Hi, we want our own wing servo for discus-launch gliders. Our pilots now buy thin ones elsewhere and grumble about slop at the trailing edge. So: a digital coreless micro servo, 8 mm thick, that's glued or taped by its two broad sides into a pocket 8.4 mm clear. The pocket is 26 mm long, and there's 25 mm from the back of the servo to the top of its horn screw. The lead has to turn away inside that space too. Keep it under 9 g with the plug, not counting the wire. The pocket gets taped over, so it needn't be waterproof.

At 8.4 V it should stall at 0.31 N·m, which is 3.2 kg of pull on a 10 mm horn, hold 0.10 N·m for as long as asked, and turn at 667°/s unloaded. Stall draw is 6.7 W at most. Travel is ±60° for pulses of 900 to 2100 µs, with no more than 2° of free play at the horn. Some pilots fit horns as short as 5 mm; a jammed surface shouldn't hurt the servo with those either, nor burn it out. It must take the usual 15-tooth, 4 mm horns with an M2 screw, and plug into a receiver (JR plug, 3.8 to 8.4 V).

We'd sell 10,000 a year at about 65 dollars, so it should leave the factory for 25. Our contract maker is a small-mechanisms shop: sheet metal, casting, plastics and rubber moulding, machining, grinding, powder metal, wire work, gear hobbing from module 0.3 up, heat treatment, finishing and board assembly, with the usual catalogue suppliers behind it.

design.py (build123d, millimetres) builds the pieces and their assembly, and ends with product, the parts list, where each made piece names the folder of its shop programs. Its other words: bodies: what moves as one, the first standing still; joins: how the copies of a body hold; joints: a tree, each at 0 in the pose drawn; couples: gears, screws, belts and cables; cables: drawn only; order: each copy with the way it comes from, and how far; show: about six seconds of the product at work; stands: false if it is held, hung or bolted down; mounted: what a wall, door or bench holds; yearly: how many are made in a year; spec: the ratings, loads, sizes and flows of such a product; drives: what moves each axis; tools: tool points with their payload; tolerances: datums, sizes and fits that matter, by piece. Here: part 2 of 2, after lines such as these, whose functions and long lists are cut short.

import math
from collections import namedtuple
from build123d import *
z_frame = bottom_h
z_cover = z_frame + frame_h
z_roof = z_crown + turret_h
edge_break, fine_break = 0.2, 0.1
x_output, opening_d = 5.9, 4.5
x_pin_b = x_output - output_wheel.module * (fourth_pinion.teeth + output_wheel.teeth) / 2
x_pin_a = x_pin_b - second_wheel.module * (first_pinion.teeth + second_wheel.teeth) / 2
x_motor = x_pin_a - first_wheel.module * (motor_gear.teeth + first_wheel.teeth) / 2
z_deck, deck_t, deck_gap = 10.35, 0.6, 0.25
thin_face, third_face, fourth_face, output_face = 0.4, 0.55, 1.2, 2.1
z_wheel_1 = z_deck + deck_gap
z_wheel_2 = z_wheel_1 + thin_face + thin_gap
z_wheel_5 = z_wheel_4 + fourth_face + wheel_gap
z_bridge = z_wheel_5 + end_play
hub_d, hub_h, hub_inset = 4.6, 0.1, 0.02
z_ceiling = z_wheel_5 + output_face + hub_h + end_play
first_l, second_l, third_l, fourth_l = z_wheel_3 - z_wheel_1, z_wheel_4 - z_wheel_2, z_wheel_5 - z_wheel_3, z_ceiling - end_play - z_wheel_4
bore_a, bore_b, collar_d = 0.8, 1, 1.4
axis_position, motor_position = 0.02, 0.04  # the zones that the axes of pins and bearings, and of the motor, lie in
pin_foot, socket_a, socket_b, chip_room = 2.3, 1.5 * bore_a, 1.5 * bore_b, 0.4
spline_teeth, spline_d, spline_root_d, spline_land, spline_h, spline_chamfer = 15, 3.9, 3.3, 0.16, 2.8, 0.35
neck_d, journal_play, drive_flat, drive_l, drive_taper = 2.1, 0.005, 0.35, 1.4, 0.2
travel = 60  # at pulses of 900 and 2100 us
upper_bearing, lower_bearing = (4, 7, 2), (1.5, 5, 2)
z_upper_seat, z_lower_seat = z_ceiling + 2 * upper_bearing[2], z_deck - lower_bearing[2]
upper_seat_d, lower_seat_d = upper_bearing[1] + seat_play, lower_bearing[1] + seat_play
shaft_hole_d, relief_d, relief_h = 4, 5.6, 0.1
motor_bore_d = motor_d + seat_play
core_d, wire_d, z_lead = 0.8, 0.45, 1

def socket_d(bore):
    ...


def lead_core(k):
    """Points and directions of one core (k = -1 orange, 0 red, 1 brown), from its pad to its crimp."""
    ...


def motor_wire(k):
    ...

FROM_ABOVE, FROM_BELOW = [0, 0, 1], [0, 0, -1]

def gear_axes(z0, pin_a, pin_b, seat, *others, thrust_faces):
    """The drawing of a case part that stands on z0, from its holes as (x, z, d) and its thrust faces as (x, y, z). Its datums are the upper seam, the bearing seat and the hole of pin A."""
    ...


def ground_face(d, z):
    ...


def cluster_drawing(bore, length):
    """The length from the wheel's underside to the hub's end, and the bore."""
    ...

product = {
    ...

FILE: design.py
    # Rails: VBAT, 7.4 V (3.8 to 8.4 V), 0.8 A at stall and 1.6 A as the motor reverses, from the receiver by the red and brown cores to J1; +3V3, 10 mA, from regulator U3.
    # Motor: H-bridge U2 (1.8 A) on VBAT, by the red and blue wires from pads M1. Its current returns through the 0.1 ohm shunt R3, which U1's ADC reads through R4 and C6.
    # Potentiometer: across +3V3, its wiper to the ADC of controller U1, by its own three legs in pads RV1.
    # Command: 900 to 2100 us pulses, by the orange core through R1 to U1.
    # Stall protection: U1's current limit is trimmed on test to 0.31 N m. After 0.6 s above 0.3 A, which warm the coil by 30 K at most, it folds back to the
    # rated 0.25 A (0.7 W) until the load eases. Above 70 C on U1's own sensor, or when the pulses end, the bridge sleeps and the motor coasts.
    # There is no brake and no stop button. The firmware is given by these limits only
    "cables": [
        {"d": core_d, "finish": "#f58216 plastic", "through": lead_core(-1)},
        {"d": core_d, "finish": "#e01818 plastic", "through": lead_core(0)},
        {"d": core_d, "finish": "#7a4030 plastic", "through": lead_core(1)},
        {"d": wire_d, "finish": "red plastic", "through": motor_wire(-1)},
        {"d": wire_d, "finish": "blue plastic", "through": motor_wire(1)},
    ],
    "order": [
        {"put": ["Frame-1"]},
        {"put": ["Short pin-1", "Long pin-1"], "from": FROM_ABOVE, "travel": 7},  # pressed home on their collars
        {"put": ["Lower outer ring-1", "Lower inner ring-1"], "from": FROM_ABOVE, "travel": 7},
        {"group": "motor", "steps": [{"put": ["Motor stator-1", "Motor rotor-1"]}, {"put": ["Motor pinion-1"], "from": FROM_ABOVE, "travel": 3}]},
        {"put": ["@motor"], "from": FROM_BELOW, "travel": 8},
        # Pins, hubs and teeth get lithium grease with molybdenum disulphide, 10 mg in all.
        *[{"put": [f"{place} cluster-1"], "from": FROM_ABOVE, "travel": 8} for place in ("First", "Second", "Third", "Fourth")],
        {"put": ["Output shaft-1"], "from": FROM_ABOVE, "travel": 12},  # midway between its stops
        {"group": "lid", "steps": [{"put": ["Top cover-1"]}, {"put": ["Upper outer ring-2", "Upper inner ring-2"], "from": FROM_BELOW, "travel": 9},
                                   {"put": ["Upper outer ring-1", "Upper inner ring-1"], "from": FROM_BELOW, "travel": 7}]},
        {"put": ["@lid"], "from": FROM_ABOVE, "travel": 12},
        # The servo now lies on its roof in a nest. The potentiometer, set to mid-track, goes on to the shaft's flat in plain view.
        {"put": ["Potentiometer body-1", "Potentiometer rotor-1"], "from": FROM_BELOW, "travel": 5},
        # The lead comes with its plug on. Its cut end has been passed through the bottom cover's window and the grommet, bonded into the grommet
        # with cyanoacrylate, and soldered to the board; the potentiometer's legs and the motor's wires are soldered now.
        {"put": ["Control board-1"], "from": FROM_BELOW, "travel": 6},
        {"put": ["Lead seal-1"], "from": FROM_BELOW, "travel": 5},
        {"group": "sole", "steps": [{"put": ["Bottom cover-1"]}, {"put": ["Insulating film-1"], "from": FROM_ABOVE, "travel": 4}]},
        {"put": ["@sole"], "from": FROM_BELOW, "travel": 7},  # it slides up the lead and over the grommet, and comes off the same way
        {"put": [f"Case screw-{n}" for n in (1, 2, 3, 4)], "from": FROM_ABOVE, "travel": 16},
        {"put": ["Horn screw-1"], "from": FROM_ABOVE, "travel": 5},
        {"put": ["Seal label-1"], "from": [-1, 0, 0], "travel": 3},
        # The plug has hung on the lead all along, and only the lead holds it
        {"put": ["Plug housing-1", "Socket contact-1", "Socket contact-2", "Socket contact-3"], "from": [0, -1, 0], "travel": 10},
    ],
    "show": [
        {"move": {"output": travel}, "seconds": 1.2},
        {"move": {"output": -travel}, "seconds": 2},
        {"move": {"output": travel / 3}, "seconds": 1},
        {"move": {"output": -travel / 3}, "seconds": 0.8},
        {"move": {"output": 0}, "seconds": 1},
    ],
    "stands": False,
    "mounted": ["Frame-1"],
    # Frame and top cover each have their pin holes and bearing seat cut in one clamping; the motor's bore is located on the frame's seat.
    "tolerances": {
        "Frame": gear_axes(z_frame, (x_pin_a, z_deck - pin_foot / 2, bore_a), (x_pin_b, z_deck - pin_foot / 2, bore_b),
                           (x_output, z_deck - lower_bearing[2] / 2, lower_seat_d), (x_motor, z_deck - pin_foot / 2, motor_bore_d, motor_position),
                           thrust_faces=[(x_pin_b, collar_d, z_deck), (x_output, (shaft_hole_d + lower_seat_d) / 4, z_lower_seat)]),
        "Top cover": gear_axes(z_cover, (x_pin_a, z_bridge + socket_a / 2, socket_d(bore_a)), (x_pin_b, z_ceiling + socket_b / 2, socket_d(bore_b)),
                               (x_output, z_ceiling + upper_bearing[2] / 2, upper_seat_d),
                               thrust_faces=[(x_pin_a, collar_d, z_bridge), (x_pin_b, collar_d, z_ceiling), (x_output, (relief_d + upper_seat_d) / 4, z_upper_seat)]),
        "Short pin": {"features": [ground_face(collar_d - fine_break, z_wheel_1 - z_deck)]},
        "Long pin": {"features": [ground_face(collar_d - fine_break, z_wheel_2 - z_deck)]},
        "First cluster": cluster_drawing(bore_a, first_l),
        "Second cluster": cluster_drawing(bore_b, second_l),
        "Third cluster": cluster_drawing(bore_a, third_l),
        "Fourth cluster": cluster_drawing(bore_b, fourth_l),
        "Output shaft": {"datums": [[hub_d / 2, 0, output_face + hub_h]], "features": [ground_face(neck_d - fine_break, z_deck - z_wheel_5)]},
    },
    # 8.45 g for the servo with solder, glue and the board's components, and an estimated 0.35 g for the plug. The loads are those at stall, the force on the shortest horn, of 5 mm.
    "spec": {"grams": 8.8, "volts": 8.4, "watts": 6.7,
             "loads": [{"joint": "output", "newton_metres": 0.31}, {"on": "Output shaft-1", "newtons": 63, "way": [0, 1, 0], "at": [x_output, 0, z_roof + spline_h / 2]}]},
}
